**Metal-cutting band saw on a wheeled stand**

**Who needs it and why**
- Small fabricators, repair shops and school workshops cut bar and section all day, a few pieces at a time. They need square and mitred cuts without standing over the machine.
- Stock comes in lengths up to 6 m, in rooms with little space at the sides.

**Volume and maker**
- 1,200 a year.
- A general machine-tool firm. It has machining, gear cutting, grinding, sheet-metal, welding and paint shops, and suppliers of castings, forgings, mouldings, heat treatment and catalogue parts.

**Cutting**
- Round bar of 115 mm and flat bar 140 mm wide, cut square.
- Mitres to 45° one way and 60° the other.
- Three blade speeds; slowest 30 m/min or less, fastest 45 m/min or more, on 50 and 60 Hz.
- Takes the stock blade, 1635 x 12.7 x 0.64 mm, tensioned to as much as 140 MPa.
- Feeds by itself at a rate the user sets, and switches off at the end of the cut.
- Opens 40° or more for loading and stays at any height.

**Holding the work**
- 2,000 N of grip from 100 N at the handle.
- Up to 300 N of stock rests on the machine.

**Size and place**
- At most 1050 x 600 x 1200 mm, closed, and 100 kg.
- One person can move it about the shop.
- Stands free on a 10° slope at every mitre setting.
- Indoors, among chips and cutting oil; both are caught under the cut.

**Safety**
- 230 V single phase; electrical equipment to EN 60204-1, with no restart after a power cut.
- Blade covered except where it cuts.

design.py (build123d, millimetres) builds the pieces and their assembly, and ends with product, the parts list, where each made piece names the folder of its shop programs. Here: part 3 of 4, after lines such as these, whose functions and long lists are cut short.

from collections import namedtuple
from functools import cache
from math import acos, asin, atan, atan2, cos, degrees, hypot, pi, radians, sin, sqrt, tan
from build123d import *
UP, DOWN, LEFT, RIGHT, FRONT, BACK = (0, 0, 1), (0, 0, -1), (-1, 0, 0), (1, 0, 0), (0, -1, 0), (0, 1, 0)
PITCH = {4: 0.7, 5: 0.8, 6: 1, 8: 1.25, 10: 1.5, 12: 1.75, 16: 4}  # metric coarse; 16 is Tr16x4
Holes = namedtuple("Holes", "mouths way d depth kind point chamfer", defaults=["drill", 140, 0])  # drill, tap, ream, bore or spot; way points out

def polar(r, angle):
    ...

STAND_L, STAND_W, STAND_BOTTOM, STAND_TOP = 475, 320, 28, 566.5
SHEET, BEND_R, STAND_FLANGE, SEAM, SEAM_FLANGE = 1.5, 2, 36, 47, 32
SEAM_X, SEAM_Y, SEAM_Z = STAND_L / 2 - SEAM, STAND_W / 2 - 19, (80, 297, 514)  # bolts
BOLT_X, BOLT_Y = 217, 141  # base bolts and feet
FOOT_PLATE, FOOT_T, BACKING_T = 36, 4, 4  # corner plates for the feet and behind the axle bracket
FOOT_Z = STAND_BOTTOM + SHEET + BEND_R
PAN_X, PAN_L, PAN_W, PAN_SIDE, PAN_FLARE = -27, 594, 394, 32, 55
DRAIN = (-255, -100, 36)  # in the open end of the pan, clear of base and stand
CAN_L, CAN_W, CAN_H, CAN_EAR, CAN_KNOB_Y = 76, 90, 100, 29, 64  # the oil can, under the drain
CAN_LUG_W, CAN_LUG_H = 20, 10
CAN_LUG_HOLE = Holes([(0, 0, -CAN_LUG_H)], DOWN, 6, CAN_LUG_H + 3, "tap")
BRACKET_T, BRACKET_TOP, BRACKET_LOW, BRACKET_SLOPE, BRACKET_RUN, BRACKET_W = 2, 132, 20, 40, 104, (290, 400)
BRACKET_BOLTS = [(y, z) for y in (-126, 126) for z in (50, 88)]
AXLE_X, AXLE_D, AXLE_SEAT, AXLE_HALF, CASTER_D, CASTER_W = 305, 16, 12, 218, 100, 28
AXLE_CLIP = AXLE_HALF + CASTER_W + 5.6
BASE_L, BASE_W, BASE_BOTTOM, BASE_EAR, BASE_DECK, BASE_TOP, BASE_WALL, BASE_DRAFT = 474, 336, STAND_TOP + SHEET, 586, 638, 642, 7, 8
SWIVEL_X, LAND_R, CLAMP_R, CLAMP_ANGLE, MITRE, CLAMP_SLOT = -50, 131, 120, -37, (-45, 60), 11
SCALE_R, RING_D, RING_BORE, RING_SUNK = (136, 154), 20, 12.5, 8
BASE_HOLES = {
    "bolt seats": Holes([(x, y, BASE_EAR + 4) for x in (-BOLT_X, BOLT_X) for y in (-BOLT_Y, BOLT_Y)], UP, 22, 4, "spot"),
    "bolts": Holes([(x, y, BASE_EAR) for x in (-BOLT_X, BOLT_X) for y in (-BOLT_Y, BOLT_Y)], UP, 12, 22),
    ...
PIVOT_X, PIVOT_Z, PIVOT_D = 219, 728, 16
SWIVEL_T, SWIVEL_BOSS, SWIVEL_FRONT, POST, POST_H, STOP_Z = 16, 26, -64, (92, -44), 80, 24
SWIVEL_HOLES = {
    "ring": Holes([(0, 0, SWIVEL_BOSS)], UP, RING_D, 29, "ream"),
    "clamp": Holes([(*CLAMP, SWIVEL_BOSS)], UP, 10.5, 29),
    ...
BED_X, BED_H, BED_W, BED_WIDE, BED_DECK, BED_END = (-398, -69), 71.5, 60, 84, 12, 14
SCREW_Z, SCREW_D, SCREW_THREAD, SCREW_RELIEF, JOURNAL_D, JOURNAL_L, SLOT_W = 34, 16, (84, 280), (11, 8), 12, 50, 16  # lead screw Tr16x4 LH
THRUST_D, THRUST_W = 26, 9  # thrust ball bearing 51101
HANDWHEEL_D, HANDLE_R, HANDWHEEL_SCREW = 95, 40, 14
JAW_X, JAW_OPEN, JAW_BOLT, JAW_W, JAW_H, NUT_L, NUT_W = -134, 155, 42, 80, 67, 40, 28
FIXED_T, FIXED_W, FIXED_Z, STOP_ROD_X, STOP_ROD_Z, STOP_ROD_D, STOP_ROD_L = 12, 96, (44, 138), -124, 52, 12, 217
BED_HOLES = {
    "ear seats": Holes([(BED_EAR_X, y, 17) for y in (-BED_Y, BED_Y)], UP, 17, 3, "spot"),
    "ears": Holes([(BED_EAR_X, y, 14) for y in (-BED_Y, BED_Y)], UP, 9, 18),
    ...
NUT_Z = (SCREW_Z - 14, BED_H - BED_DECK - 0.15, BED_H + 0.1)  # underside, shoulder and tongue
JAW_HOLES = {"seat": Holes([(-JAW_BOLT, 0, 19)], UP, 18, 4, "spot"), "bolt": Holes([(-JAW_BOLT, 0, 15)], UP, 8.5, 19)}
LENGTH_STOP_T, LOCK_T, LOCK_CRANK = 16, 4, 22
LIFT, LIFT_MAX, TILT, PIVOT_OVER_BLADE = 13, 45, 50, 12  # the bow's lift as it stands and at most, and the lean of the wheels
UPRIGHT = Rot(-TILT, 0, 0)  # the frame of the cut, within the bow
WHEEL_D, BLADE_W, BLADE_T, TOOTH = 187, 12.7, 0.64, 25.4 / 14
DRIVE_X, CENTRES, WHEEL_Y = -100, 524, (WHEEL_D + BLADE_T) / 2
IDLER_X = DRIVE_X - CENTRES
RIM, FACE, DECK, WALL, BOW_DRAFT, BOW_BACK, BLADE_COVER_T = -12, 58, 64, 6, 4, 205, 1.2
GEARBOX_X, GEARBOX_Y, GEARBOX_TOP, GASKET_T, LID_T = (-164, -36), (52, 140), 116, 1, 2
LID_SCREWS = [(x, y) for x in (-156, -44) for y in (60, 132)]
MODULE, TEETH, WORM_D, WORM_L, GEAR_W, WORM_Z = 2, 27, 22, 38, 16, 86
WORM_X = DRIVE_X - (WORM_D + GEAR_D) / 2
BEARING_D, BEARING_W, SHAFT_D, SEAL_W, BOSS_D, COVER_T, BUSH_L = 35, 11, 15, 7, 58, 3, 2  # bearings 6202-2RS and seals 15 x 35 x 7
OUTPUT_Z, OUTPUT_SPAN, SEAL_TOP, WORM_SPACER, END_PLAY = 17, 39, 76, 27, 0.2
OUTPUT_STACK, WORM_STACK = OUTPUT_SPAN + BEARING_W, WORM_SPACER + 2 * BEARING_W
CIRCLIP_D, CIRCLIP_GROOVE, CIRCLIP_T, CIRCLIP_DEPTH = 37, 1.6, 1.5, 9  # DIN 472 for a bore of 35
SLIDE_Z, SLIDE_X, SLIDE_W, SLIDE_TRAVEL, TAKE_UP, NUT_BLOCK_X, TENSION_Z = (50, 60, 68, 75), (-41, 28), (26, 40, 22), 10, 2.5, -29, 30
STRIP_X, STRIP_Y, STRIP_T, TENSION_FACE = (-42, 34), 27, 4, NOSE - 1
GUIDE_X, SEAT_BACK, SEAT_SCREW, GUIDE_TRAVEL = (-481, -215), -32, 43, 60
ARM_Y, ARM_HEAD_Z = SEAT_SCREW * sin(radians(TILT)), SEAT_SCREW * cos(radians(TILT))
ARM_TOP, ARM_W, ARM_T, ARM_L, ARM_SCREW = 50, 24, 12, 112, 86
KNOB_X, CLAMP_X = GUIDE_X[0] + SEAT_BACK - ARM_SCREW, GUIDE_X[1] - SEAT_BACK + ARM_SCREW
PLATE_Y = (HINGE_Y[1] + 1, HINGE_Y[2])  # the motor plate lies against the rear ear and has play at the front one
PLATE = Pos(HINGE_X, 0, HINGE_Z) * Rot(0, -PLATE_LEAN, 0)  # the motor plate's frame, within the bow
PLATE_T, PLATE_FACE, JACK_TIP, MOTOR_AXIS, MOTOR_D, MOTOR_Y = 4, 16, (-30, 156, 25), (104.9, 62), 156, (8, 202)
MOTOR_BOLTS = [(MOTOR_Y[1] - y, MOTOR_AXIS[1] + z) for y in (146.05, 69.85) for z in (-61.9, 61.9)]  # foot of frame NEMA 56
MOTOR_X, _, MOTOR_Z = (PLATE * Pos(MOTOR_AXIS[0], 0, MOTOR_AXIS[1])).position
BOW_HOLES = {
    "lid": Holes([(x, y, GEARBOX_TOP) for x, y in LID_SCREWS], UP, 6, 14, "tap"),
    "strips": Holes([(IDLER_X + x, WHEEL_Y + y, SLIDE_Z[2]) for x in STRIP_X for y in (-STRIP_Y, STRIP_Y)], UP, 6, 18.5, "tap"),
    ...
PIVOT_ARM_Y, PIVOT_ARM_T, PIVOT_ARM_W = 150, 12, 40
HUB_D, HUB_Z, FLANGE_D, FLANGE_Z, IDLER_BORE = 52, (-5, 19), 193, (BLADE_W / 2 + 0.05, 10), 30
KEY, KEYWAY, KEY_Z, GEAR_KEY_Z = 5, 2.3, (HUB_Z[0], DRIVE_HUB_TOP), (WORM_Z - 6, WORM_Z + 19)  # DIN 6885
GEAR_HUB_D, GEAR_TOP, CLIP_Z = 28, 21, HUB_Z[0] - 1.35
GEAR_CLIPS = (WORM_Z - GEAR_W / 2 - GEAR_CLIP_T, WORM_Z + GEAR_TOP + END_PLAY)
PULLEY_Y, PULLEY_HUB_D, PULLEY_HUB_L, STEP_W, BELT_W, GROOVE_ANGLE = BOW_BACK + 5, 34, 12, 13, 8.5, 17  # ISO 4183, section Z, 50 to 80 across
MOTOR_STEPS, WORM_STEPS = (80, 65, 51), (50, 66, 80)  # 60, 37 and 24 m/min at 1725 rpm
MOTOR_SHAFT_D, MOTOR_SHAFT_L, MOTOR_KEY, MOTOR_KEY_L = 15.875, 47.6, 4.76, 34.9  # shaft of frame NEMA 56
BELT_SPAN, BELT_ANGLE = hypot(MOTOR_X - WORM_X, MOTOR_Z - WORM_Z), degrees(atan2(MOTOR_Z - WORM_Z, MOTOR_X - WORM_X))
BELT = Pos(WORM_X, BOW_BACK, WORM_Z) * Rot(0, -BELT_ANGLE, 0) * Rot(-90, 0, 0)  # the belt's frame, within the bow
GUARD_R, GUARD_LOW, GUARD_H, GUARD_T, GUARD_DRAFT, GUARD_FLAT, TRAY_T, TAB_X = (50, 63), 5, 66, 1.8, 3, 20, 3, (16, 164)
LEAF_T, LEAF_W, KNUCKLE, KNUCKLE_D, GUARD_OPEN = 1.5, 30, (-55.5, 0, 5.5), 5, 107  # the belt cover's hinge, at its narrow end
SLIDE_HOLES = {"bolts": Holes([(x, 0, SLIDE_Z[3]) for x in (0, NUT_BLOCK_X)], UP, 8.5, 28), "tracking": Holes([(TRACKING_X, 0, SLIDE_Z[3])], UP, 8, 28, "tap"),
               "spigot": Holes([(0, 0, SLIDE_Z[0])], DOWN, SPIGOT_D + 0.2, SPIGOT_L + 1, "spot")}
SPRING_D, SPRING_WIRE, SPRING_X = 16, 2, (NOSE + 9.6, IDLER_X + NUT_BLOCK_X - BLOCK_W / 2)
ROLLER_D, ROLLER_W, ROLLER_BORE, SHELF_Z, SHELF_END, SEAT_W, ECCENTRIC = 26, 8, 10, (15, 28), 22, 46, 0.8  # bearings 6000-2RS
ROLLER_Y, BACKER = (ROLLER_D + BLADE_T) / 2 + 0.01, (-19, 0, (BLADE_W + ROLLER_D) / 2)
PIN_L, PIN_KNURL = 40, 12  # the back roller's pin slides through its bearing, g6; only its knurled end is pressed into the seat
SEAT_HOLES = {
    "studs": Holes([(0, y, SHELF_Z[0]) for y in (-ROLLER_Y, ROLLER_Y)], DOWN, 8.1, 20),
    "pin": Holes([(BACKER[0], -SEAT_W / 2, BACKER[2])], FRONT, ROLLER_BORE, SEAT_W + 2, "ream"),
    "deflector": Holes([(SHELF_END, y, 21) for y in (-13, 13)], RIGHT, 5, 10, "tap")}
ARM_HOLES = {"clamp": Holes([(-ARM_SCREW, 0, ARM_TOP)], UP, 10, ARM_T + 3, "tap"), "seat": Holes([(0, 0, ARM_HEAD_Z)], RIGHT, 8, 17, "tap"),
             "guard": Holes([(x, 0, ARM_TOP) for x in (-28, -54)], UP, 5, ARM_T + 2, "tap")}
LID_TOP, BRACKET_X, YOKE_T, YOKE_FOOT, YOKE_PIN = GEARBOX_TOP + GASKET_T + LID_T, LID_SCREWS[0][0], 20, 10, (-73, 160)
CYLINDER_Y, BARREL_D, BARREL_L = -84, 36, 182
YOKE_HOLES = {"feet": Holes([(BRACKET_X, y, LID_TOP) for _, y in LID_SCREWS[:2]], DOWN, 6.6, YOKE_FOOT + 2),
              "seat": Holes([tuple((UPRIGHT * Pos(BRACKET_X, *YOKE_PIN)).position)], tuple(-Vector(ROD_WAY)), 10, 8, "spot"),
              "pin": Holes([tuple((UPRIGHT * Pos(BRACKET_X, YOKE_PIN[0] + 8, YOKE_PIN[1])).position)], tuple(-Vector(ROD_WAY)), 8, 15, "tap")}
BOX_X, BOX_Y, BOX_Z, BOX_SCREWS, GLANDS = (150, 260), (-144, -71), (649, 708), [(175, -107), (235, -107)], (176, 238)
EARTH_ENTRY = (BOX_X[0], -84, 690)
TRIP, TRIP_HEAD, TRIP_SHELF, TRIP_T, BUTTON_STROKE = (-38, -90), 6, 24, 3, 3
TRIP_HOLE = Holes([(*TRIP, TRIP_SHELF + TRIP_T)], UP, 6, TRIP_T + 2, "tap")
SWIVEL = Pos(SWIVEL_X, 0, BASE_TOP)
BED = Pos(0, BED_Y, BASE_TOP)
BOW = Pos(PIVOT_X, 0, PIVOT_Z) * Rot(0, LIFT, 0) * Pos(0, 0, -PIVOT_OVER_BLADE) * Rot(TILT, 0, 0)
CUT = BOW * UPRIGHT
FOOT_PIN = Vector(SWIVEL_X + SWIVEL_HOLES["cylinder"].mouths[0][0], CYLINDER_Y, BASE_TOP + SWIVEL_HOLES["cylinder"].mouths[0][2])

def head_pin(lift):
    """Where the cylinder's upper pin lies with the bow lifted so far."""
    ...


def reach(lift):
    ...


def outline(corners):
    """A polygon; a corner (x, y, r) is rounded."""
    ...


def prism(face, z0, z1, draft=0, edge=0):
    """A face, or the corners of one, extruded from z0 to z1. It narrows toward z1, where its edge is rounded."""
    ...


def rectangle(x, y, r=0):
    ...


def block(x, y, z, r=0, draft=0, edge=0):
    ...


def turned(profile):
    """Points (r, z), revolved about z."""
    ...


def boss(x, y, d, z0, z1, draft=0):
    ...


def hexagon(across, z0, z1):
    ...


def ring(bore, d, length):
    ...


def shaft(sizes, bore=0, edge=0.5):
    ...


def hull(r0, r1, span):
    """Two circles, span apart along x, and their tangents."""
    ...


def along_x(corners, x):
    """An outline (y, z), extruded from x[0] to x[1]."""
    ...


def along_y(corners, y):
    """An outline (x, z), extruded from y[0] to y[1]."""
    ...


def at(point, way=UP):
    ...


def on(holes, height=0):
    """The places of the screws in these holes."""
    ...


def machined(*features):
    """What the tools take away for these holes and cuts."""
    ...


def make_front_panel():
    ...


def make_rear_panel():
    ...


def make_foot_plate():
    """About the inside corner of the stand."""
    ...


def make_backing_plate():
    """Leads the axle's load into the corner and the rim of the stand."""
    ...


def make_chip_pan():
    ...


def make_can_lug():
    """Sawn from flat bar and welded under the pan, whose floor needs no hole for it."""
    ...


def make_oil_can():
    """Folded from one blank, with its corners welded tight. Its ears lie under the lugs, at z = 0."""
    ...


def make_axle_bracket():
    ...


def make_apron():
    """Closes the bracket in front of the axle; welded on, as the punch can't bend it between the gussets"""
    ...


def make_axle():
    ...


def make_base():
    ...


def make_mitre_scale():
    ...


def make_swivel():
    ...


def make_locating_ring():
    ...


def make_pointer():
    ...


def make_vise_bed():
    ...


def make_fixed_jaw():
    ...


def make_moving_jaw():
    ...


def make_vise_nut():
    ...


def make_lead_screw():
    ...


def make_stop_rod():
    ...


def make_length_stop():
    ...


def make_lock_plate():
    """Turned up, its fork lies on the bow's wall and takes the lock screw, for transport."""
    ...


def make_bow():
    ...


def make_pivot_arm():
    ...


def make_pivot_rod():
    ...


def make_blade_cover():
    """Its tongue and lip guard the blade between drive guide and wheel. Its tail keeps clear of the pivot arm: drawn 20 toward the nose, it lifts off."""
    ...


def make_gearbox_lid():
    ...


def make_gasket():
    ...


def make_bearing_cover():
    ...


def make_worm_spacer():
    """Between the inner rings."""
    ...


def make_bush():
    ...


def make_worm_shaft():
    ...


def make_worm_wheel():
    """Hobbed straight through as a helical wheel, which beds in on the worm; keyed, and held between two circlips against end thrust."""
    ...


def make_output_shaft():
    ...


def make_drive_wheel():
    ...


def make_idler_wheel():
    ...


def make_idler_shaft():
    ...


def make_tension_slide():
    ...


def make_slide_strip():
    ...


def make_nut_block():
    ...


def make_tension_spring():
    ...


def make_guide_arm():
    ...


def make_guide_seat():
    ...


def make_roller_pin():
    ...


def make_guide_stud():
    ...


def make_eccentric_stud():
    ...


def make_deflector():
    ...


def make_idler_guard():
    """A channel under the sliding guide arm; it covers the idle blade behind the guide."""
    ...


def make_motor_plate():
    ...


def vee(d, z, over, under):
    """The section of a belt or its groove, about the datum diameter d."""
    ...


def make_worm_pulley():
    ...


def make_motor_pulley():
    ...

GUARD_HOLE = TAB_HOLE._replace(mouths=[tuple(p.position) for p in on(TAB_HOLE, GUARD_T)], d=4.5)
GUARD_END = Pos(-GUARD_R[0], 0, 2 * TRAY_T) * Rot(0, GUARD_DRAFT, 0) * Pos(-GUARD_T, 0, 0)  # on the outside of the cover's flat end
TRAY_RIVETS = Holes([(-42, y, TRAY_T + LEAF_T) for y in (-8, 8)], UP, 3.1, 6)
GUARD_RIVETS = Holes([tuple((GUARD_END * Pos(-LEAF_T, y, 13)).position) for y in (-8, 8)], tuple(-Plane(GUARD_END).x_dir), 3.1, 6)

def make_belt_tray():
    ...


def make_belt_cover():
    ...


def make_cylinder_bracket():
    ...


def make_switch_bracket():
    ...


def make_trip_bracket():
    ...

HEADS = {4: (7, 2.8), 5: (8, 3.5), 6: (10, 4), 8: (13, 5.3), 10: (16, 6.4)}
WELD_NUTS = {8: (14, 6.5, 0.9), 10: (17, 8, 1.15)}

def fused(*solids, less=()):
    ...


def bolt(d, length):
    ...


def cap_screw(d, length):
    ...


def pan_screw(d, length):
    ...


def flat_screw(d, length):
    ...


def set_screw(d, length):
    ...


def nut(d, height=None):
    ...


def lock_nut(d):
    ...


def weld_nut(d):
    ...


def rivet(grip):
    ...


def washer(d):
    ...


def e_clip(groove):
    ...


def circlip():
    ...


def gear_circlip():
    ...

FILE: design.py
def parallel_key(z, round_ends):
    """As it lies in its shaft, from z[0] to z[1]."""
    low, high = (KEY / 2 - 0.01) * (round_ends == 2), KEY / 2 - 0.01
    (z0, z1), half, floor = (z[0] + 0.05, z[1] - 0.05), KEY / 2, SHAFT_D / 2 - 3
    return along_x([(-half, z0, low), (half, z0, low), (half, z1, high), (-half, z1, high)], (floor, floor + KEY))


def knuckle(d, y0, y1):
    return at(KNUCKLE, BACK) * boss(0, 0, d, y0, y1)


def tray_leaf():
    """The hinge's fixed half, with the outer knuckles and the pin."""
    w = LEAF_W / 2
    leaf = fused(block((KNUCKLE[0], -36), (-w, w), (TRAY_T, TRAY_T + LEAF_T)), knuckle(KNUCKLE_D, -w, w), less=[knuckle(KNUCKLE_D + 4, -5.2, 5.2), *machined(TRAY_RIVETS)])
    return fused(leaf, knuckle(2.5, -w, w))


def cover_leaf():
    w = LEAF_W / 2
    leaf = GUARD_END * block((-LEAF_T, 0), (-w, w), (-1, 19))
    return fused(leaf, knuckle(KNUCKLE_D, -5, 5), less=[knuckle(KNUCKLE_D + 0.4, -w, -5), knuckle(KNUCKLE_D + 0.4, 5, w), knuckle(2.6, -w, w), *machined(GUARD_RIVETS)])


def cable_clip():
    """A P-clip about its screw; the loop lies toward +x."""
    return fused(block((-6, 14), (-5, 5), (0, 1.6), 1), at((14, -5, 5), BACK) * boss(0, 0, 10, 0, 10), less=[at((14, -5, 5), BACK) * boss(0, 0, 8, 0, 10), boss(0, 0, 6.4, 0, 2)])


def shoulder_screw(length):
    return fused(boss(0, 0, 16, length, length + 7), boss(0, 0, 9.97, 0, length), boss(0, 0, 8, -13, 0), less=[hexagon(5, length + 3, length + 7)])


def star_knob(d, hub, height, stud_d, stud_l):
    grip = height - 0.23 * d
    return fused(prism(Face(Wire.make_circle(d / 2)), grip, height, edge=0.06 * d), boss(0, 0, hub, 0, grip), boss(0, 0, stud_d, -stud_l, 0),
                 less=[boss(*polar(0.62 * d, k * 360 / 7), 0.4 * d, grip, height) for k in range(7)])


def handwheel():
    """Three spokes, with its handle."""
    r = HANDWHEEL_D / 2
    return fused(boss(0, 0, 30, 0, 30), turned(rectangle((r - 13, r), (32, 47), 6)), Pos(polar(HANDLE_R, 240)) * turned([(0, 42), (4, 42), (4, 48), (6.5, 48), (7.5, 90, 3), (0, 90)]),
                 *[Rot(0, 0, a) * along_y([(10, 21), (r - 9, 35), (r - 9, 44), (10, 30)], (-5, 5)) for a in (240, 120, 0)],
                 less=[boss(0, 0, JOURNAL_D, 0, 31), *machined(Holes([(15, 0, HANDWHEEL_SCREW)], RIGHT, 6, 11))])


def clamp_lever():
    arm = along_y([(4, 22), (68, 33, 3), (68, 40, 3), (4, 34)], (-5, 5))
    return fused(turned([(0, 0), (10, 0), (9, 35, 3), (0, 35)]), arm, less=[boss(0, 0, 10, 0, 18)])


def carriage_bolt():
    return fused(turned([(0, -5), (6, -4.5), (12, -1), (12, 0), (0, 0)]), block((-5, 5), (-5, 5), (0, 6), 1), boss(0, 0, 10, 6, 55))


def floor_wheel():
    w = CASTER_W
    return turned([(6.1, 0), (14, 0), (16, 5), (32, 5), (34, 1), (CASTER_D / 2, 1, 9), (CASTER_D / 2, w - 1, 9), (34, w - 1), (32, w - 5), (16, w - 5), (14, w), (6.1, w)])


def levelling_foot():
    return turned([(0, 0), (20, 0), (20, 7, 3), (8, 11), (5, 14), (5, 50), (0, 50)])

def blade():
    """The band on both wheels, twisted upright between the guides. Teeth are drawn where it cuts"""
    x0, x1, lead = GUIDE_X[0] + SEAT_BACK, GUIDE_X[1] - SEAT_BACK, 12
    across, wide = (-BLADE_T / 2, BLADE_T / 2), (-BLADE_W / 2, BLADE_W / 2)
    section = Plane.YZ * outline(rectangle(across, wide))
    teeth = [(x0 + k * TOOTH + dx, wide[0] + dz) for k in range(1, int((x1 - x0) / TOOTH) - 1) for dx, dz in ((0, 0), (0.1, 0.9))]
    with BuildPart() as part:
        add(Pos(IDLER_X, WHEEL_Y) * prism(hull(*[WHEEL_Y + BLADE_T / 2] * 2, CENTRES), *wide))
        add(Pos(IDLER_X, WHEEL_Y) * prism(hull(*[WHEEL_Y - BLADE_T / 2] * 2, CENTRES), *wide), mode=Mode.SUBTRACT)
        add(block((IDLER_X + lead, DRIVE_X - lead), (-2, 2), wide), mode=Mode.SUBTRACT)
        for start, end, turn in ((IDLER_X + lead, x0, -TILT), (DRIVE_X - lead, x1, TILT)):
            add(Solid.extrude_linear_with_rotation(Pos(start, 0) * section, (start, 0, 0), (end - start, 0, 0), turn))
        add(UPRIGHT * along_y([(x0, wide[0]), *teeth, (teeth[-1][0] + TOOTH, wide[0]), (x1, wide[0]), (x1, wide[1]), (x0, wide[1])], across))
    return part.part


def v_belt():
    path = hull(WORM_STEPS[1] / 2, MOTOR_STEPS[1] / 2, BELT_SPAN).outer_wire()
    with BuildPart() as part:
        sweep(Rot(0, 0, 180) * Plane.XZ.location * outline(vee(WORM_STEPS[1], 0, 2, 4)), path)
    return part.part


def motor():
    """Foot-mounted, along z from the fan's end; the foot lies toward -x."""
    r, length, foot = MOTOR_D / 2, MOTOR_Y[1] - MOTOR_Y[0], PLATE_FACE - MOTOR_AXIS[0]
    body = turned([(0, 0), (r + 2, 0, 12), (r + 2, 54), (r, 54), (r, length - 22), (r + 1.5, length - 22), (r + 1.5, length, 9), (0, length)])
    capacitor = Rot(0, 0, CAPACITOR_ANGLE) * along_x(rectangle((-23, 23), (70, 170), 6), (r - 8, r + 30))
    terminals = Rot(0, 0, TERMINAL_ANGLE) * along_x(rectangle((-28, 28), (60, 150), 6), (r - 8, r + 13))
    vents = [Rot(0, 0, a) * block((30, 62), (-3, 3), (0, 3), 2.9) for a in range(0, 360, 20)]
    holes = Holes([(foot, MOTOR_AXIS[1] - z, y - MOTOR_Y[0]) for y, z in MOTOR_BOLTS], LEFT, 9, 4)
    cord_guard = Rot(0, 0, TERMINAL_ANGLE) * boss(r + 6, 0, 12, 62, 46)
    return fused(body, capacitor, terminals, cord_guard, block((foot, foot + 3), (-75, 75), (35, 137)), block((foot, 14 - r), (-34, 34), (56, 137)),
                 less=[*vents, boss(0, 0, MOTOR_SHAFT_D + 0.1, length - 20.1, length), *machined(holes)])


def motor_key():
    """As it lies in the motor's shaft."""
    end, floor = MOTOR_Y[1] - PULLEY_Y + MOTOR_SHAFT_L, MOTOR_SHAFT_D / 2 - 2.75
    return block((floor, floor + MOTOR_KEY), (-MOTOR_KEY / 2, MOTOR_KEY / 2), (end - MOTOR_KEY_L, end))


def motor_shaft():
    shoulder = MOTOR_Y[1] - PULLEY_Y
    return fused(boss(0, 0, MOTOR_SHAFT_D, shoulder - 20, shoulder + MOTOR_SHAFT_L), less=[motor_key()])


def cylinder_barrel():
    """Along z from its lower pin, with the bypass line, needle valve and shut-off lever in front."""
    y = -BARREL_D / 2 - 14
    ports = [at((0, -12, z), FRONT) * boss(0, 0, 12, 0, 22) for z in (36, 156)]
    line = [boss(0, y, 6, 36, 100), Pos(0, y) * hexagon(13, 28, 58), Pos(0, y) * hexagon(17, 92, 122), boss(0, y, 14, 122, 146), Pos(0, y) * hexagon(17, 146, 164), boss(0, y, 16, 164, 176)]
    lever = [at((0, y, 110), FRONT) * boss(0, 0, 8, 0, 14), block((-4, 36), (y - 16, y - 13), (106, 114))]
    return fused(shaft([(BARREL_D, -14, BARREL_L)], edge=1.5), *ports, *line, *lever,
                 less=[boss(0, 0, 28, 14, BARREL_L - 12), boss(0, 0, 12.1, 100, BARREL_L), at((0, 20, 0), FRONT) * boss(0, 0, 10.05, 0, 40)])


def piston_rod():
    """Along z from its eye."""
    piston = BARREL_L - 12 - reach(LIFT_MAX)
    return fused(boss(0, 0, 27.9, piston - 14, piston), boss(0, 0, 12, piston, -6), along_y(rectangle((-10, 10), (-14, 10), 6), (-10.5, 10.5)),
                 less=[at((0, 12, 0), FRONT) * boss(0, 0, 10.05, 0, 24)])


def switch_box():
    x, top = PIVOT_X + TRIP[0], BOX_Z[1]
    glands = Holes([(gx, BOX_Y[0], BOX_Z[0] + 22) for gx in GLANDS], FRONT, 16, 12, "spot")
    screws = Holes([(*p, BOX_Z[0]) for p in BOX_SCREWS], DOWN, 5, 10, "spot")
    earth = Holes([EARTH_ENTRY], LEFT, 3, 6, "spot")
    return fused(block(BOX_X, BOX_Y, (BOX_Z[0], top - 9), 5), block((BOX_X[0] + 1, BOX_X[1] - 1), (BOX_Y[0] + 1, BOX_Y[1] - 1), (top - 9, top), 5, edge=2),
                 block((x + 26, x + 48), (-128, -84), (top, top + 7), 3), less=[block((x - 16.2, x + 18.2), (-128.2, -81.8), (top - 12, top), 3), *machined(glands, screws, earth)])


def off_button():
    x, top = PIVOT_X + TRIP[0], PIVOT_Z - PIVOT_OVER_BLADE + TRIP_HEAD + BUTTON_STROKE
    return block((x - 16, x + 18), (-128, -82), (BOX_Z[1] - 8, top), 3, edge=2)


def earth_lug():
    """Its barrel points along y."""
    return fused(ring(5.3, 10, 0.8), block((-2, 2), (4, 9), (0, 0.8)), at((0, 8, 2), BACK) * boss(0, 0, 4, 0, 8))


def mains_plug():
    body = turned([(0, 0), (18.5, 0), (18.5, 22), (7, 44), (6, 60), (0, 60)])
    return at((0, 0, 18.5), RIGHT) * fused(body, *[boss(0, y, 4.8, -19, 0) for y in (-9.5, 9.5)])


def gland():
    return fused(boss(0, 0, 16, -8, 0), hexagon(19, 0, 3.5), turned([(0, 3.5), (7.6, 3.5), (7.6, 5.5), (10.6, 5.5), (10.6, 25, 4), (0, 25)]), less=[boss(0, 0, 10.6, -8, 25)])


CAPACITOR_ANGLE, TERMINAL_ANGLE = -102, 30

if __name__ == "__main__":
    FLIP, TURN, Y = Rot(180, 0, 0), Rot(0, 0, 180), Rot(-90, 0, 0)  # Y lays a piece's z along +y
    SIDES = [at((AXLE_X, 0, CASTER_D / 2), way) for way in (FRONT, BACK)]
    SEAMS = [turn * at((SEAM_X - SHEET, SEAM_Y, z), RIGHT) * Pos(0, 0, SHEET) for turn in (Location(), TURN) for z in SEAM_Z]
    STAYS = [at((STAND_L / 2, y, z), LEFT) for y, z in BRACKET_BOLTS]
    FEET = [Pos(-BOLT_X, y, 0) for y in (-BOLT_Y, BOLT_Y)]
    CAN = Pos(PAN_X + DRAIN[0], DRAIN[1], STAND_TOP)
    CAN_LUGS = [CAN * Pos(0, y, 0) for y in (-CAN_KNOB_Y, CAN_KNOB_Y)]
    LEVER = SWIVEL * Rot(0, 0, CLAMP_ANGLE) * Pos(CLAMP_R, 0, 0)
    SPINDLE = BED * Pos(BED_X[0] + BED_END + THRUST_W, 0, SCREW_Z) * Rot(0, 90, 0) * Rot(0, 0, 90)
    WHEEL = SPINDLE * Pos(0, 0, -BED_END - THRUST_W - 0.2) * Rot(180, 0, 0)
    JAW = BED * Pos(JAW_X, 0, NUT_Z[2])
    STOP = BED * on(BED_HOLES["stop rod"], -BED_HOLES["stop rod"].depth)[0]
    LOCK = BED * Location(Plane(BED_HOLES["lock"].mouths[0], RIGHT, BED_HOLES["lock"].way))
    DRIVE, IDLER = BOW * Pos(DRIVE_X, WHEEL_Y, 0), BOW * Pos(IDLER_X, WHEEL_Y, 0)
    OUTPUT = DRIVE * Rot(0, 0, -7 * 360 / TEETH)  # a whole number of teeth, so that the gear meshes
    GEAR = OUTPUT * Pos(0, 0, WORM_Z)
    WORM = BOW * Pos(WORM_X, WHEEL_Y, WORM_Z) * Y
    WORM_END, OUTPUT_END = WORM * Pos(0, 0, BOW_BACK - WHEEL_Y), DRIVE * Pos(0, 0, OUTPUT_Z) * FLIP
    CIRCLIP = WORM_END * Pos(0, 0, -CIRCLIP_DEPTH - CIRCLIP_T)
    SEATS = [end * Pos(0, 0, -depth) for end, stack in ((OUTPUT_END, OUTPUT_STACK), (CIRCLIP, WORM_STACK)) for depth in (stack, BEARING_W)]
    SEATS += [IDLER * Pos(0, 0, HUB_Z[0] + z) for z in (BEARING_W, 0)]
    ROTOR = BOW * Pos(MOTOR_X, PULLEY_Y, MOTOR_Z) * Y
    WORM_PULLEY = WORM_END * Pos(0, 0, PULLEY_Y - BOW_BACK)
    MOUNT, GUARD = BOW * PLATE, BOW * BELT
    GUARD_SCREW, GUARD_PIN = GUARD * on(GUARD_HOLE)[0], GUARD * at(KNUCKLE, FRONT)
    CLIP = CUT * Pos(*(UPRIGHT.inverse() * on(BOW_HOLES["cable clip"])[0]).position) * Plane.XZ.location
    TENSION = BOW * at((TENSION_FACE, WHEEL_Y, TENSION_Z), LEFT)
    GUIDES = [CUT * Pos(GUIDE_X[0], 0, 0), CUT * Pos(GUIDE_X[1], 0, 0) * TURN]
    ARMS = [BOW * Pos(GUIDE_X[0] + SEAT_BACK, ARM_Y, 0), BOW * Pos(GUIDE_X[1] - SEAT_BACK, ARM_Y, 0) * TURN]
    STUDS = [guide * Pos(0, y, 0) for y in (ROLLER_Y, -ROLLER_Y) for guide in GUIDES]
    JOURNALS = STUDS[:2] + [stud * Pos(ECCENTRIC, 0, 0) for stud in STUDS[2:]]
    ROLLERS = JOURNALS + [guide * Pos(BACKER) * Y * Pos(0, 0, -ROLLER_W / 2) for guide in GUIDES]
    ROD = CUT * Pos(0, 0, PIVOT_OVER_BLADE) * Y
    STROKE = (head_pin(LIFT) - FOOT_PIN).normalized()
    LEAN = Rot(0, degrees(asin(STROKE.X)), 0)
    HINGES = on(BOW_HOLES["front hinge"]) + on(BOW_HOLES["rear hinge"])
    EARTH = SWIVEL * Pos(SWIVEL_HOLES["earth"].mouths[0]) * Plane.XZ.location
    KNOB, PLUG = BOW * Pos(KNOB_X, ARM_Y, DECK), Pos(-20, 250, 0)
    seal = turned([(7.45, 1), (14, 1), (14, 0), (BEARING_D / 2, 0), (BEARING_D / 2, SEAL_W), (14, SEAL_W), (14, 6), (7.45, 6)])
    inner, outer, roller_in, roller_out = ring(SHAFT_D, 21.4, BEARING_W), ring(21.6, BEARING_D, BEARING_W), ring(ROLLER_BORE, 15.1, ROLLER_W), ring(15.3, ROLLER_D, ROLLER_W)
    cover, strip, arm, seat, stud, eccentric = make_bearing_cover(), make_slide_strip(), make_guide_arm(), make_guide_seat(), make_guide_stud(), make_eccentric_stud()
    caster, foot, foot_plate, cable_gland = floor_wheel(), levelling_foot(), make_foot_plate(), gland()

    assembly = Compound(children=[
        make_front_panel(),  # Front panel-1
        TURN * make_rear_panel(),  # Rear panel-1
        *[p * Pos(0, 0, SHEET) * washer(8) for p in SEAMS],  # Stand washer
        *[Pos(STAND_L / 2 - SHEET - BACKING_T, y, 0) * Plane.YZ.location * make_backing_plate() for y, _ in BRACKET_BOLTS[::2]],  # Backing plate
        *[p * Pos(0, 0, SHEET + BACKING_T) * washer(8) for p in STAYS],  # Stand washer
        *[p * Pos(0, 0, SHEET + 1.6) * bolt(8, 16) for p in SEAMS],  # Stand bolt
        *[p * Pos(0, 0, SHEET + BACKING_T + 1.6) * bolt(8, 20) for p in STAYS],  # Axle bracket bolt
        *[p * FLIP * Pos(0, 0, SHEET) * lock_nut(8) for p in SEAMS],  # Stand nut
        *[p * FLIP * Pos(0, 0, BRACKET_T) * lock_nut(8) for p in STAYS],  # Stand nut
        *[Pos(SHEET - STAND_L / 2, 0, FOOT_Z + FOOT_T / 2) * turn * Pos(0, SHEET - STAND_W / 2, -FOOT_T / 2) * foot_plate for turn in (Location(), FLIP)],  # Foot plate
        *[p * foot for p in FEET],  # Foot
        *[p * Pos(0, 0, FOOT_Z - 5) * nut(10, 5) for p in FEET],  # Foot nut
        *[p * Pos(0, 0, FOOT_Z + FOOT_T) * weld_nut(10) for p in FEET],  # Foot weld nut
        Pos(STAND_L / 2, 0, 0) * make_axle_bracket(),  # Axle bracket-1
        Pos(STAND_L / 2 + make_axle_bracket().bounding_box().max.X, 0, 0) * Plane.YZ.location * make_apron(),  # Apron-1
        SIDES[0] * make_axle(),  # Axle-1
        *[p * Pos(0, 0, z) * washer(12) for z in (AXLE_HALF, AXLE_CLIP - 2.55) for p in SIDES],  # Wheel washer
        *[p * Pos(0, 0, AXLE_HALF + 2.8) * caster for p in SIDES],  # Floor wheel
        *[p * Pos(0, 0, AXLE_CLIP) * e_clip(10) for p in SIDES],  # Wheel clip
        Pos(PAN_X, 0, STAND_TOP) * make_chip_pan(),  # Chip pan-1
        *[p * make_can_lug() for p in CAN_LUGS],  # Can lug
        CAN * Pos(0, 0, -CAN_LUG_H) * make_oil_can(),  # Oil can-1
        *[p * on(CAN_LUG_HOLE, SHEET)[0] * star_knob(25, 12, 16, 6, 10) for p in CAN_LUGS],  # Can knob
        make_base(),  # Base-1
        *[p * washer(10) for p in on(BASE_HOLES["bolts"])],  # Base washer
        *[p * bolt(10, 35) for p in on(BASE_HOLES["bolts"], 2)],  # Base bolt
        *[p * FLIP * weld_nut(10) for p in on(BASE_HOLES["bolts"], STAND_TOP - SHEET - BASE_EAR)],  # Base nut
        Pos(SWIVEL_X, 0, BASE_DECK) * make_mitre_scale(),  # Mitre scale-1
        *[p * rivet(BASE_WALL + 1) for p in on(BASE_HOLES["rivets"], 1)],  # Scale rivet
        SWIVEL * Pos(0, 0, -RING_SUNK) * make_locating_ring(),  # Locating ring-1
        SWIVEL * Pos(0, 0, SWIVEL_BOSS + 0.1) * washer(12),  # Swivel washer-1
        SWIVEL * Pos(0, 0, SWIVEL_BOSS + 2.6) * cap_screw(12, 55),  # Swivel screw-1
        SWIVEL * make_swivel(),  # Swivel-1
        LEVER * Pos(0, 0, BASE_DECK - BASE_WALL - BASE_TOP) * carriage_bolt(),  # Clamp bolt-1
        LEVER * Pos(0, 0, SWIVEL_BOSS) * washer(10),  # Clamp washer-1
        LEVER * Pos(0, 0, SWIVEL_BOSS + 2) * Rot(0, 0, 180 - CLAMP_ANGLE) * clamp_lever(),  # Clamp lever-1
        LEVER * Pos(137 - CLAMP_R, 0, SWIVEL_BOSS) * make_pointer(),  # Pointer-1
        SWIVEL * on(SWIVEL_HOLES["pointer"], 1)[0] * pan_screw(4, 8),  # Pointer screw-1
        SWIVEL * on(SWIVEL_HOLES["stop"])[0] * nut(10),  # Stop nut-1
        Pos(SWIVEL_X + POST[0], POST[1], PIVOT_Z - PIVOT_OVER_BLADE + STOP_Z - HEADS[10][1]) * bolt(10, 35),  # Stop screw-1
        BED * make_vise_bed(),  # Vise bed-1
        *[BED * p * washer(8) for p in on(BED_HOLES["ears"])],  # Bed washer

        *[BED * p * cap_screw(8, 30) for p in on(BED_HOLES["ears"], 1.6)],  # Bed screw
        BED * Pos(BED_X[1], 0, 0) * Plane.YZ.location * make_fixed_jaw(),  # Fixed jaw-1
        *[BED * p * washer(8) for p in on(BED_HOLES["jaw"], FIXED_T)],  # Jaw washer
        *[BED * p * bolt(8, 25) for p in on(BED_HOLES["jaw"], FIXED_T + 1.6)],  # Jaw bolt
        JAW * make_moving_jaw(),  # Moving jaw-1
        JAW * on(JAW_HOLES["bolt"])[0] * washer(8),  # Jaw washer-4
        JAW * on(JAW_HOLES["bolt"], 1.6)[0] * bolt(8, 30),  # Moving jaw bolt-1

        BED * Pos(JAW_X - JAW_BOLT, 0, 0) * make_vise_nut(),  # Vise nut-1
        SPINDLE * make_lead_screw(),  # Lead screw-1
        SPINDLE * Pos(0, 0, -2.5) * ring(JOURNAL_D, THRUST_D, 2.5),  # Thrust washer-1
        SPINDLE * Pos(0, 0, -THRUST_W) * ring(JOURNAL_D + 1, THRUST_D, THRUST_W - 2.5),  # Thrust bearing-1
        WHEEL * handwheel(),  # Handwheel-1
        WHEEL * at((JOURNAL_D / 2 + 7, 0, HANDWHEEL_SCREW), RIGHT) * set_screw(6, 8),  # Handwheel screw-1
        STOP * make_stop_rod(),  # Stop rod-1
        BED * Pos(STOP_ROD_X, -32, STOP_ROD_Z + STOP_ROD_D / 2 + 10) * set_screw(6, 10),  # Rod screw-1
        (LENGTH_STOP := Pos(STOP_ROD_X, -168, BASE_TOP + STOP_ROD_Z) * Plane.XZ.location * Rot(0, 0, 215)) * make_length_stop(),  # Length stop-1
        LENGTH_STOP * at((-STOP_ROD_D / 2 - 8, 0, LENGTH_STOP_T / 2), LEFT) * set_screw(6, 8),  # Length stop screw-1
        LOCK * make_lock_plate(),  # Lock plate-1
        LOCK * Pos(0, 0, LOCK_T) * bolt(8, 12),  # Lock bolt-1
        BOW * make_bow(),  # Bow-1
        BOW * on(BOW_HOLES["lock"])[0] * washer(6),  # Lock washer-1
        BOW * on(BOW_HOLES["lock"], 1.6)[0] * cap_screw(6, 12),  # Lock screw-1
        BOW * make_pivot_arm(),  # Pivot arm-1
        *[BOW * p * washer(8) for p in on(BOW_HOLES["arm"], PIVOT_ARM_T)],  # Arm washer
        *[BOW * p * bolt(8, 25) for p in on(BOW_HOLES["arm"], PIVOT_ARM_T + 1.6)],  # Arm bolt
        ROD * make_pivot_rod(),  # Pivot rod-1
        ROD * at((PIVOT_D / 2 + 9, 0, 140), RIGHT) * set_screw(8, 10),  # Pivot screw-1
        *[p * inner for p in SEATS],  # Bearing inner ring
        *[p * outer for p in SEATS],  # Bearing outer ring
        CIRCLIP * Pos(0, 0, BEARING_W - WORM_STACK) * make_worm_spacer(),  # Worm spacer-1
        CIRCLIP * circlip(),  # Worm circlip-1
        *[p * Pos(0, 0, -SEAL_W) * seal for p in (DRIVE * Pos(0, 0, SEAL_TOP), WORM_END)],  # Oil seal
        *[p * cover for p in (OUTPUT_END, WORM_END)],  # Bearing cover
        *[BOW * p * flat_screw(4, 10) for k in ("output cover", "worm cover") for p in on(BOW_HOLES[k], COVER_T)],  # Cover screw
        OUTPUT_END * make_bush(),  # Bush-1
        OUTPUT * make_output_shaft(),  # Output shaft-1
        OUTPUT * parallel_key(GEAR_KEY_Z, 2),  # Gear key-1
        GEAR * make_worm_wheel(),  # Worm wheel-1
        *[OUTPUT * Pos(0, 0, z) * gear_circlip() for z in GEAR_CLIPS],  # Gear circlip
        WORM * make_worm_shaft(),  # Worm shaft-1
        BOW * Pos(0, 0, GEARBOX_TOP) * make_gasket(),  # Gasket-1
        BOW * Pos(0, 0, GEARBOX_TOP + GASKET_T) * make_gearbox_lid(),  # Gearbox lid-1
        *[BOW * Pos(x, y, LID_TOP) * bolt(6, 12) for x, y in LID_SCREWS[2:]],  # Lid screw with thread lock
        OUTPUT * make_drive_wheel(),  # Drive wheel-1
        OUTPUT * parallel_key(KEY_Z, 1),  # Key-1
        DRIVE * Pos(0, 0, CLIP_Z + 0.05) * e_clip(12),  # Drive clip-1
        IDLER * make_tension_slide(),  # Tension slide-1
        *[IDLER * Pos(sum(STRIP_X) / 2, 0, SLIDE_Z[2]) * turn * Pos(0, STRIP_Y, 0) * strip for turn in (Location(), TURN)],  # Slide strip
        *[BOW * p * bolt(6, 16) for p in on(BOW_HOLES["strips"], STRIP_T)],  # Strip screw with thread lock
        IDLER * make_idler_shaft(),  # Idler shaft-1
        IDLER * Pos(NUT_BLOCK_X, 0, 0) * make_nut_block(),  # Nut block-1
        *[IDLER * p * washer(8) for p in on(SLIDE_HOLES["bolts"])],  # Slide washer
        *[IDLER * p * bolt(8, 35) for p in on(SLIDE_HOLES["bolts"], 1.6)],  # Slide bolt
        IDLER * on(SLIDE_HOLES["tracking"])[0] * set_screw(8, 25),  # Tracking screw-1
        IDLER * make_idler_wheel(),  # Idler wheel-1
        IDLER * Pos(0, 0, HUB_Z[0]) * FLIP * ring(6.4, 18, 1.6),  # Idler washer-1
        IDLER * Pos(0, 0, HUB_Z[0] - 1.6) * FLIP * bolt(6, 12),  # Idler screw with thread lock-1
        TENSION * washer(10),  # Tension washer-1
        TENSION * Pos(0, 0, 2) * star_knob(88, 26, 29, 10, 100),  # Tension knob-1
        BOW * at((SPRING_X[0], WHEEL_Y, TENSION_Z), RIGHT) * make_tension_spring(),  # Tension spring-1
        *[p * arm for p in ARMS],  # Guide arm
        ARMS[0] * make_idler_guard(),  # Idler guard-1
        *[ARMS[0] * p * FLIP * pan_screw(5, 10) for p in on(ARM_HOLES["guard"], -ARM_T - SHEET)],  # Idler guard screw with thread lock
        KNOB * washer(10),  # Guide washer-1
        KNOB * Pos(0, 0, 2) * star_knob(63, 22, 28, 10, 30),  # Guide knob-1
        BOW * Pos(CLAMP_X, ARM_Y, DECK + 1) * washer(10),  # Guide washer-2
        BOW * Pos(CLAMP_X, ARM_Y, DECK + 3) * bolt(10, 30),  # Guide bolt-1
        *[p * seat for p in GUIDES],  # Guide seat
        *[p * at((SEAT_BACK + 14, 0, SEAT_SCREW), RIGHT) * washer(8) for p in GUIDES],  # Seat washer
        *[p * at((SEAT_BACK + 15.6, 0, SEAT_SCREW), RIGHT) * cap_screw(8, 25) for p in GUIDES],  # Seat screw
        *[p * stud for p in STUDS[:2]],  # Guide stud
        *[p * eccentric for p in STUDS[2:]],  # Eccentric stud
        *[p * Pos(0, 0, SHELF_Z[1]) * Rot(0, 0, 30) * nut(8) for p in STUDS],  # Stud nut
        *[p * Pos(0, 0, -1) * e_clip(8) for p in JOURNALS],  # Roller clip
        *[p * Pos(0, 0, (ROLLER_W - PIN_L) / 2) * make_roller_pin() for p in ROLLERS[4:]],  # Roller pin
        *[p * roller_in for p in ROLLERS],  # Roller inner ring
        *[p * roller_out for p in ROLLERS],  # Roller outer ring
        GUIDES[1] * Pos(SHELF_END, 0, 0) * Plane.YZ.location * make_deflector(),  # Deflector-1
        *[GUIDES[1] * p * pan_screw(5, 10) for p in on(SEAT_HOLES["deflector"], 2)],  # Deflector screw
        BOW * blade(),  # Blade-1
        BOW * Pos(0, 0, RIM) * make_blade_cover(),  # Blade cover-1
        *[BOW * p * ring(6.4, 12, 0.5) for p in on(BOW_HOLES["blade cover"], BLADE_COVER_T + 0.1)],  # Blade cover washer
        *[BOW * p * pan_screw(6, 12) for p in on(BOW_HOLES["blade cover"], BLADE_COVER_T + 0.7)],  # Blade cover screw
        *[BOW * p * star_knob(25, 12, 16, 6, 10) for p in on(BOW_HOLES["cover knob"], BLADE_COVER_T)],  # Cover knob
        MOUNT * make_motor_plate(),  # Motor plate-1
        *[BOW * p * washer(10) for p in HINGES],  # Hinge washer
        *[BOW * p * Pos(0, 0, 2) * bolt(10, 35) for p in HINGES],  # Hinge bolt
        *[MOUNT * Pos(0, y, 0) * turn * Pos(0, 0, PLATE_T) * Rot(0, 0, 30) * lock_nut(10) for y, turn in zip(PLATE_Y, (Y, FLIP * Y))],  # Hinge nut
        MOUNT * at(JACK_TIP, RIGHT) * Pos(0, 0, 50) * bolt(8, 50),  # Belt screw-1
        (BELT_NUT := MOUNT * at((PLATE_FACE - PLATE_T, *JACK_TIP[1:]), LEFT)) * weld_nut(8),  # Belt nut-1
        BELT_NUT * Pos(0, 0, WELD_NUTS[8][1]) * nut(8),  # Belt screw lock nut-1
        MOUNT * Pos(MOTOR_AXIS[0], MOTOR_Y[0], MOTOR_AXIS[1]) * Y * motor(),  # Motor-1
        *[MOUNT * at((PLATE_FACE - PLATE_T, y, z), LEFT) * bolt(8, 20) for y, z in MOTOR_BOLTS],  # Motor bolt
        *[MOUNT * at((PLATE_FACE + 3, y, z), RIGHT) * lock_nut(8) for y, z in MOTOR_BOLTS],  # Motor nut
        ROTOR * motor_shaft(),  # Motor shaft-1
        ROTOR * motor_key(),  # Motor key-1
        ROTOR * make_motor_pulley(),  # Motor pulley-1
        ROTOR * at((MOTOR_SHAFT_D / 2 + 2 + 6, 0, PULLEY_HUB_L / 2), RIGHT) * set_screw(6, 6),  # Motor pulley screw-1
        WORM_PULLEY * make_worm_pulley(),  # Worm pulley-1
        WORM_PULLEY * at((SHAFT_D / 2 - 1 + 10, 0, PULLEY_HUB_L / 2), RIGHT) * set_screw(6, 10),  # Worm pulley screw-1
        GUARD * Pos(0, 0, PULLEY_Y - BOW_BACK + PULLEY_HUB_L + 1.5 * STEP_W) * v_belt(),  # V-belt-1
        GUARD * make_belt_tray(),  # Belt tray-1
        *[BOW * p * pan_screw(5, 12) for p in on(BOW_HOLES["tray"], TRAY_T)],  # Tray screw with thread lock
        GUARD_SCREW * FLIP * Pos(0, 0, GUARD_T + TRAY_T) * turned([(2, -0.9), (2.7, -0.9), (2.7, 0), (3.95, 0), (3.95, 2), (2, 2)]),  # Clinch nut-1
        GUARD * make_belt_cover(),  # Belt cover-1
        GUARD * tray_leaf(),  # Tray leaf-1
        GUARD * cover_leaf(),  # Cover leaf-1
        *[GUARD * p * rivet(LEAF_T + TRAY_T) for p in on(TRAY_RIVETS)],  # Tray rivet
        *[GUARD * p * rivet(LEAF_T + GUARD_T) for p in on(GUARD_RIVETS)],  # Cover rivet
        GUARD_SCREW * Pos(0, 0, 0.1) * ring(4.3, 9, 0.5),  # Belt cover washer-1
        GUARD_SCREW * Pos(0, 0, 0.7) * pan_screw(4, 8),  # Belt cover screw-1
        BOW * make_cylinder_bracket(),  # Cylinder bracket-1
        *[BOW * Pos(x, y, LID_TOP + YOKE_FOOT) * cap_screw(6, 25) for x, y in LID_SCREWS[:2]],  # Bracket screw
        Pos(FOOT_PIN) * LEAN * cylinder_barrel(),  # Cylinder barrel-1
        Pos(head_pin(LIFT)) * LEAN * piston_rod(),  # Piston rod-1
        SWIVEL * on(SWIVEL_HOLES["cylinder"])[0] * shoulder_screw(50),  # Lower cylinder pin-1
        BOW * on(YOKE_HOLES["pin"])[0] * shoulder_screw(30),  # Upper cylinder pin-1
        make_switch_bracket(),  # Switch bracket-1
        *[SWIVEL * p * bolt(6, 12) for p in on(SWIVEL_HOLES["switch"], 2)],  # Switch bracket screw with thread lock
        EARTH * ring(5.3, 10, 0.6),  # Earth washer-1
        EARTH * Pos(0, 0, 0.6) * earth_lug(),  # Earth lug-1
        EARTH * Pos(0, 0, 1.4) * pan_screw(5, 10),  # Earth screw-1
        switch_box(),  # Switch box-1
        off_button(),  # Off button-1
        *[at((x, y, BOX_Z[0] - 2), DOWN) * pan_screw(5, 10) for x, y in BOX_SCREWS],  # Switch screw

        *[at((x, BOX_Y[0], BOX_Z[0] + 22), FRONT) * cable_gland for x in GLANDS],  # Cable gland
        CUT * make_trip_bracket(),  # Trip bracket-1
        BOW * on(BOW_HOLES["trip"], TRIP_T)[0] * bolt(6, 12),  # Trip bracket screw with thread lock-1
        CUT * Pos(*TRIP, TRIP_HEAD + HEADS[6][1]) * FLIP * bolt(6, 40),  # Trip screw-1
        CUT * on(TRIP_HOLE)[0] * nut(6),  # Trip nut-1
        CLIP * cable_clip(),  # Cable clip-1
        CLIP * Pos(0, 0, 1.6) * pan_screw(6, 12),  # Cable clip screw-1
        PLUG * mains_plug(),  # Plug-1
    ])

    def copies(name, *numbers):
        return [f"{name}-{n}" for n in numbers or [1]]

    def some(names, count):
        return [f"{name}-{n}" for name in names.split(", ") for n in range(1, count + 1)]

    def one(names):
        return [f"{name}-1" for name in names.split(", ")]

    def point(place):
        return list(place.position)

    def axis(place, way=UP):
        return list((place * Pos(way)).position - place.position)

    def put(names, place=Location(), way=UP, travel=60, then=None):
        names = names if isinstance(names, list) else [names] if names[0] == "@" else one(names)
        return {"put": names, **({"path": [axis(place, Vector(way) * travel), then]} if then else {"from": axis(place, way), "travel": travel})}

    def each(names, places, way=UP, travel=40, then=None):
        return [put([name], place, way, travel, then) for name, place in zip(names, places)]

    def inside_stand(name, place, way):
        """Off its seat, toward the middle and out through the open bottom."""
        x, y, z = (place * Pos(Vector(way) * 22)).position
        return {"put": [name], "path": [axis(place, Vector(way) * 22), (0, -y / 2, 0), *[(-x / 4, 0, 0)] * (abs(x) < STAND_L / 2), (0, 0, -z - 30)]}

    def hinge(name, parent, place, **more):
        return {"name": name, "type": "hinge", "on": parent, "moves": name, "at": point(place), "axis": axis(place), **more}

    def slide(name, parent, place, way, travel, **more):
        return {"name": name, "type": "slide", "on": parent, "moves": name, "at": point(place), "axis": axis(place, way), "range": travel, **more}

    def bearing(kind, n):
        return [f"{kind} inner ring-{n}", f"{kind} outer ring-{n}"]

    def guide_parts(n):
        names = "Guide arm, Guide washer, Guide seat, Seat washer, Seat screw, Guide stud, Eccentric stud, Roller pin".split(", ")
        return [f"{name}-{n}" for name in names] + copies("Stud nut", n, n + 2) + copies("Roller clip", n, n + 2) + copies("Roller inner ring", n, n + 2, n + 4)

    def bearing_cover(n, end):
        return [put(copies("Bearing cover", n), end), put(copies("Cover screw", 3 * n - 2, 3 * n - 1, 3 * n), end)]

    def made(material, finish, names):
        return {name: {"folder": name.lower().replace(" ", "_"), "material": material, "finish": finish} for name in names.split(", ")}

    def thread(male, d, pitch, start, end):
        return {"male": male, "d": d, "pitch": pitch, "from": start, "to": end}

    def unit(name, material, finish, *threads, **more):
        return {"bought": name, "material": material, "finish": finish, **({"threads": [thread(*t) for t in threads]} if threads else {}), **more}

    def stud_thread(d, length):
        return True, d, PITCH[d], (0, 0, 0), (0, 0, -length)

    SCREW_OUT = 360 * 12  # the belt cover's screw is free after so many degrees
    JAW_RANGE = [BED_X[1] - JAW_X - JAW_OPEN, BED_X[1] - JAW_X]
    TERMINALS = MOUNT * Pos(MOTOR_AXIS[0], MOTOR_Y[0], MOTOR_AXIS[1]) * Y * Rot(0, 0, TERMINAL_ANGLE) * Pos(MOTOR_D / 2 + 6, 0, 46)
    STANDARD = {
        "ISO7089 M6": "Lock washer", "ISO4762 M6x12": "Lock screw",
        "ISO7089 M8": "Stand washer, Bed washer, Jaw washer, Arm washer, Slide washer, Seat washer",
        "ISO7089 M10": "Base washer, Clamp washer, Tension washer, Guide washer, Hinge washer",
        "ISO7089 M12": "Wheel washer, Swivel washer",
        "ISO4017 M6x12": "Lid screw with thread lock, Idler screw with thread lock, Switch bracket screw with thread lock, Trip bracket screw with thread lock",
        "ISO4017 M6x16": "Strip screw with thread lock", "ISO4017 M6x40": "Trip screw",
        "ISO4017 M8x12": "Lock bolt", "ISO4017 M8x16": "Stand bolt", "ISO4017 M8x20": "Motor bolt, Axle bracket bolt", "ISO4017 M8x25": "Jaw bolt, Arm bolt",
        "ISO4017 M8x30": "Moving jaw bolt", "ISO4017 M8x35": "Slide bolt", "ISO4017 M8x50": "Belt screw", "ISO4017 M10x30": "Guide bolt", "ISO4017 M10x35": "Base bolt, Stop screw, Hinge bolt",
        "ISO4762 M6x25": "Bracket screw", "ISO4762 M8x25": "Seat screw", "ISO4762 M8x30": "Bed screw", "ISO4762 M12x55": "Swivel screw",
        "ISO7045 M4x8": "Pointer screw, Belt cover screw", "ISO7045 M5x10": "Deflector screw, Switch screw, Earth screw, Idler guard screw with thread lock",
        "ISO7045 M5x12": "Tray screw with thread lock", "ISO7045 M6x12": "Blade cover screw, Cable clip screw",
        "CLINCH M4": "Clinch nut", "ISO10642 M4x10": "Cover screw",
        "ISO4026 M6x6": "Motor pulley screw", "ISO4026 M6x8": "Handwheel screw, Length stop screw", "ISO4026 M6x10": "Rod screw, Worm pulley screw",  # in what turns, with thread lock
        "ISO4026 M8x25": "Tracking screw", "ISO4026 M8x10": "Pivot screw",
        "ISO4032 M6": "Trip nut", "ISO4032 M8": "Stud nut, Belt screw lock nut", "ISO4032 M10": "Stop nut", "ISO4035 M10": "Foot nut",
        "ISO7040 M8": "Stand nut, Motor nut", "ISO7040 M10": "Hinge nut", "DIN137 M4": "Belt cover washer", "DIN137 M6": "Blade cover washer",
        "RIVET 3x8": "Scale rivet", "RIVET 3x4.5": "Tray rivet", "RIVET 3x3.3": "Cover rivet",  # solid rivets, named by their grip
        "DIN6799 8": "Roller clip", "DIN6799 10": "Wheel clip", "DIN6799 12": "Drive clip",
        "GLAND M16": "Cable gland",
        "BEARING 6202": "Bearing inner ring, Bearing outer ring", "BEARING 6000": "Roller inner ring, Roller outer ring"}  # all are bought sealed, as 2RS
    LIGHT, DARK, BLACK, STEEL = "#d9dbd6 paint", "#44484b paint", "black plastic", "steel"
    MOTOR = "single-phase induction motor 230 V 50/60 Hz 370 W 1420/1725 rpm, frame NEMA 56 with foot, with capacitor, cord guard and thermal cut-out"
    CYLINDER = "hydraulic feed cylinder 28 x 90 with check, needle and shut-off valve"
    THRUST, HINGE = "thrust ball bearing 51101, 12 x 26 x 9", "steel butt hinge 30 x 40"
    SWITCH = "enclosed two-pole no-volt switch 230 V 10 A with 5 A overload breaker, IP54"

    product = {
        "name": "Swivel-head metal-cutting band saw",
        "yearly": 1200,
        "pieces": {
            **made("steel DC01", DARK, "Front panel, Rear panel, Chip pan, Oil can, Blade cover, Idler guard, Switch bracket"),
            **made("mild steel S235", "#7d8184 paint", "Axle bracket, Apron, Axle"),
            **made("mild steel S235", DARK, "Foot plate, Backing plate, Can lug"),
            **made("cast iron", LIGHT, "Base, Swivel, Vise bed, Bow, Pivot arm"),
            **made("cast iron", "#2e3032 paint", "Length stop, Guide arm, Guide seat"),
            **made("ductile iron", "#2e3032 paint", "Fixed jaw, Moving jaw"),
            **made("cast iron", "cast iron", "Drive wheel, Idler wheel"),
            **made("steel DC01", LIGHT, "Gearbox lid"),
            **made("mild steel S235", "#1c1d1f paint", "Motor plate, Belt tray, Cylinder bracket"),
            **made("mild steel S235", "blackened steel", "Lock plate, Slide strip, Deflector, Trip bracket, Pointer, Bearing cover, Tension slide, Nut block"),
            **made("free-cutting steel 11SMnPb30", "blackened steel", "Locating ring, Stop rod, Worm spacer, Bush, Guide stud, Eccentric stud, Roller pin"),
            **made("steel C45", STEEL, "Pivot rod, Worm shaft, Idler shaft"),
            **made("alloy steel 42CrMo4", STEEL, "Output shaft"),
            "Vise nut": {**made("cast iron", "cast iron", "Vise nut")["Vise nut"], "threads": [thread(False, SCREW_D, 4, (-NUT_L / 2, 0, SCREW_Z), (NUT_L / 2, 0, SCREW_Z))]},
            "Lead screw": {**made("steel C45", STEEL, "Lead screw")["Lead screw"], "threads": [thread(True, SCREW_D, 4, *[(0, 0, z) for z in SCREW_THREAD])]},  # Tr16x4, left-handed, in both
            **made("phosphor bronze", "bronze", "Worm wheel"),
            **made("aluminium 6061-T6", "aluminium", "Motor pulley, Worm pulley"),
            **made("aluminium 5052-H32", "aluminium", "Mitre scale"),
            **made("spring steel", STEEL, "Tension spring"),
            **made("card", "card", "Gasket"),  # oil-proof fibre
            **made("ABS", "#1c1d1f plastic", "Belt cover"),
            **{name: {"bought": size} for size, names in STANDARD.items() for name in names.split(", ")},
            "Foot": unit("levelling foot 40 x M10", STEEL, "black rubber", (True, 10, 1.5, (0, 0, 14), (0, 0, 50)), grams=50),
            "Floor wheel": unit("wheel 100 x 28, bore 12", "PP", BLACK, grams=160),
            "Clamp bolt": unit("carriage bolt DIN 603 M10x55", STEEL, "zinc steel", (True, 10, 1.5, (0, 0, 29), (0, 0, 55))),
            "Clamp lever": unit("adjustable clamp lever 65, M10", "zinc", "#1c1d1f paint", (False, 10, 1.5, (0, 0, 0), (0, 0, 18)), grams=110),
            "Handwheel": unit("spoked handwheel 95, bore 12, with handle", "cast iron", "#1c1d1f paint", (False, 6, 1, (6, 0, HANDWHEEL_SCREW), (15, 0, HANDWHEEL_SCREW))),
            "Tension knob": unit("star knob 88 with stud M10x100", STEEL, BLACK, stud_thread(10, 100), grams=190),  # the knobs are plastic on steel studs
            "Guide knob": unit("star knob 63 with stud M10x30", STEEL, BLACK, stud_thread(10, 30), grams=80),
            **{name: unit("star knob 25 with stud M6x10", STEEL, BLACK, stud_thread(6, 10), grams=10) for name in ("Cover knob", "Can knob")},
            "Oil seal": unit("radial shaft seal TC 15x35x7 NBR", "rubber NBR", "black rubber"),
            "Key": unit("parallel key DIN 6885 AB 5x5x20", "steel C45", STEEL),
            "Gear key": unit("parallel key DIN 6885 A 5x5x25", "steel C45", STEEL),
            "Gear circlip": unit("external circlip DIN 471 15x1", "spring steel", "blackened steel", flexible=True),
            "Worm circlip": unit("internal circlip DIN 472 35x1.5", "spring steel", "blackened steel", flexible=True),
            **{name: unit(f"hexagon weld nut DIN 929 M{d}", STEEL, finish, (False, d, PITCH[d], (0, 0, 0), (0, 0, WELD_NUTS[d][1])))
               for name, d, finish in (("Belt nut", 8, "#1c1d1f paint"), ("Base nut", 10, DARK), ("Foot weld nut", 10, DARK))},
            **{name: unit(THRUST, "bearing steel 100Cr6", STEEL) for name in ("Thrust washer", "Thrust bearing")},
            **{name: unit(HINGE, STEEL, "blackened steel") for name in ("Tray leaf", "Cover leaf")},
            "Cable clip": unit("P-clip for an 8 mm cable", "PA6", BLACK),
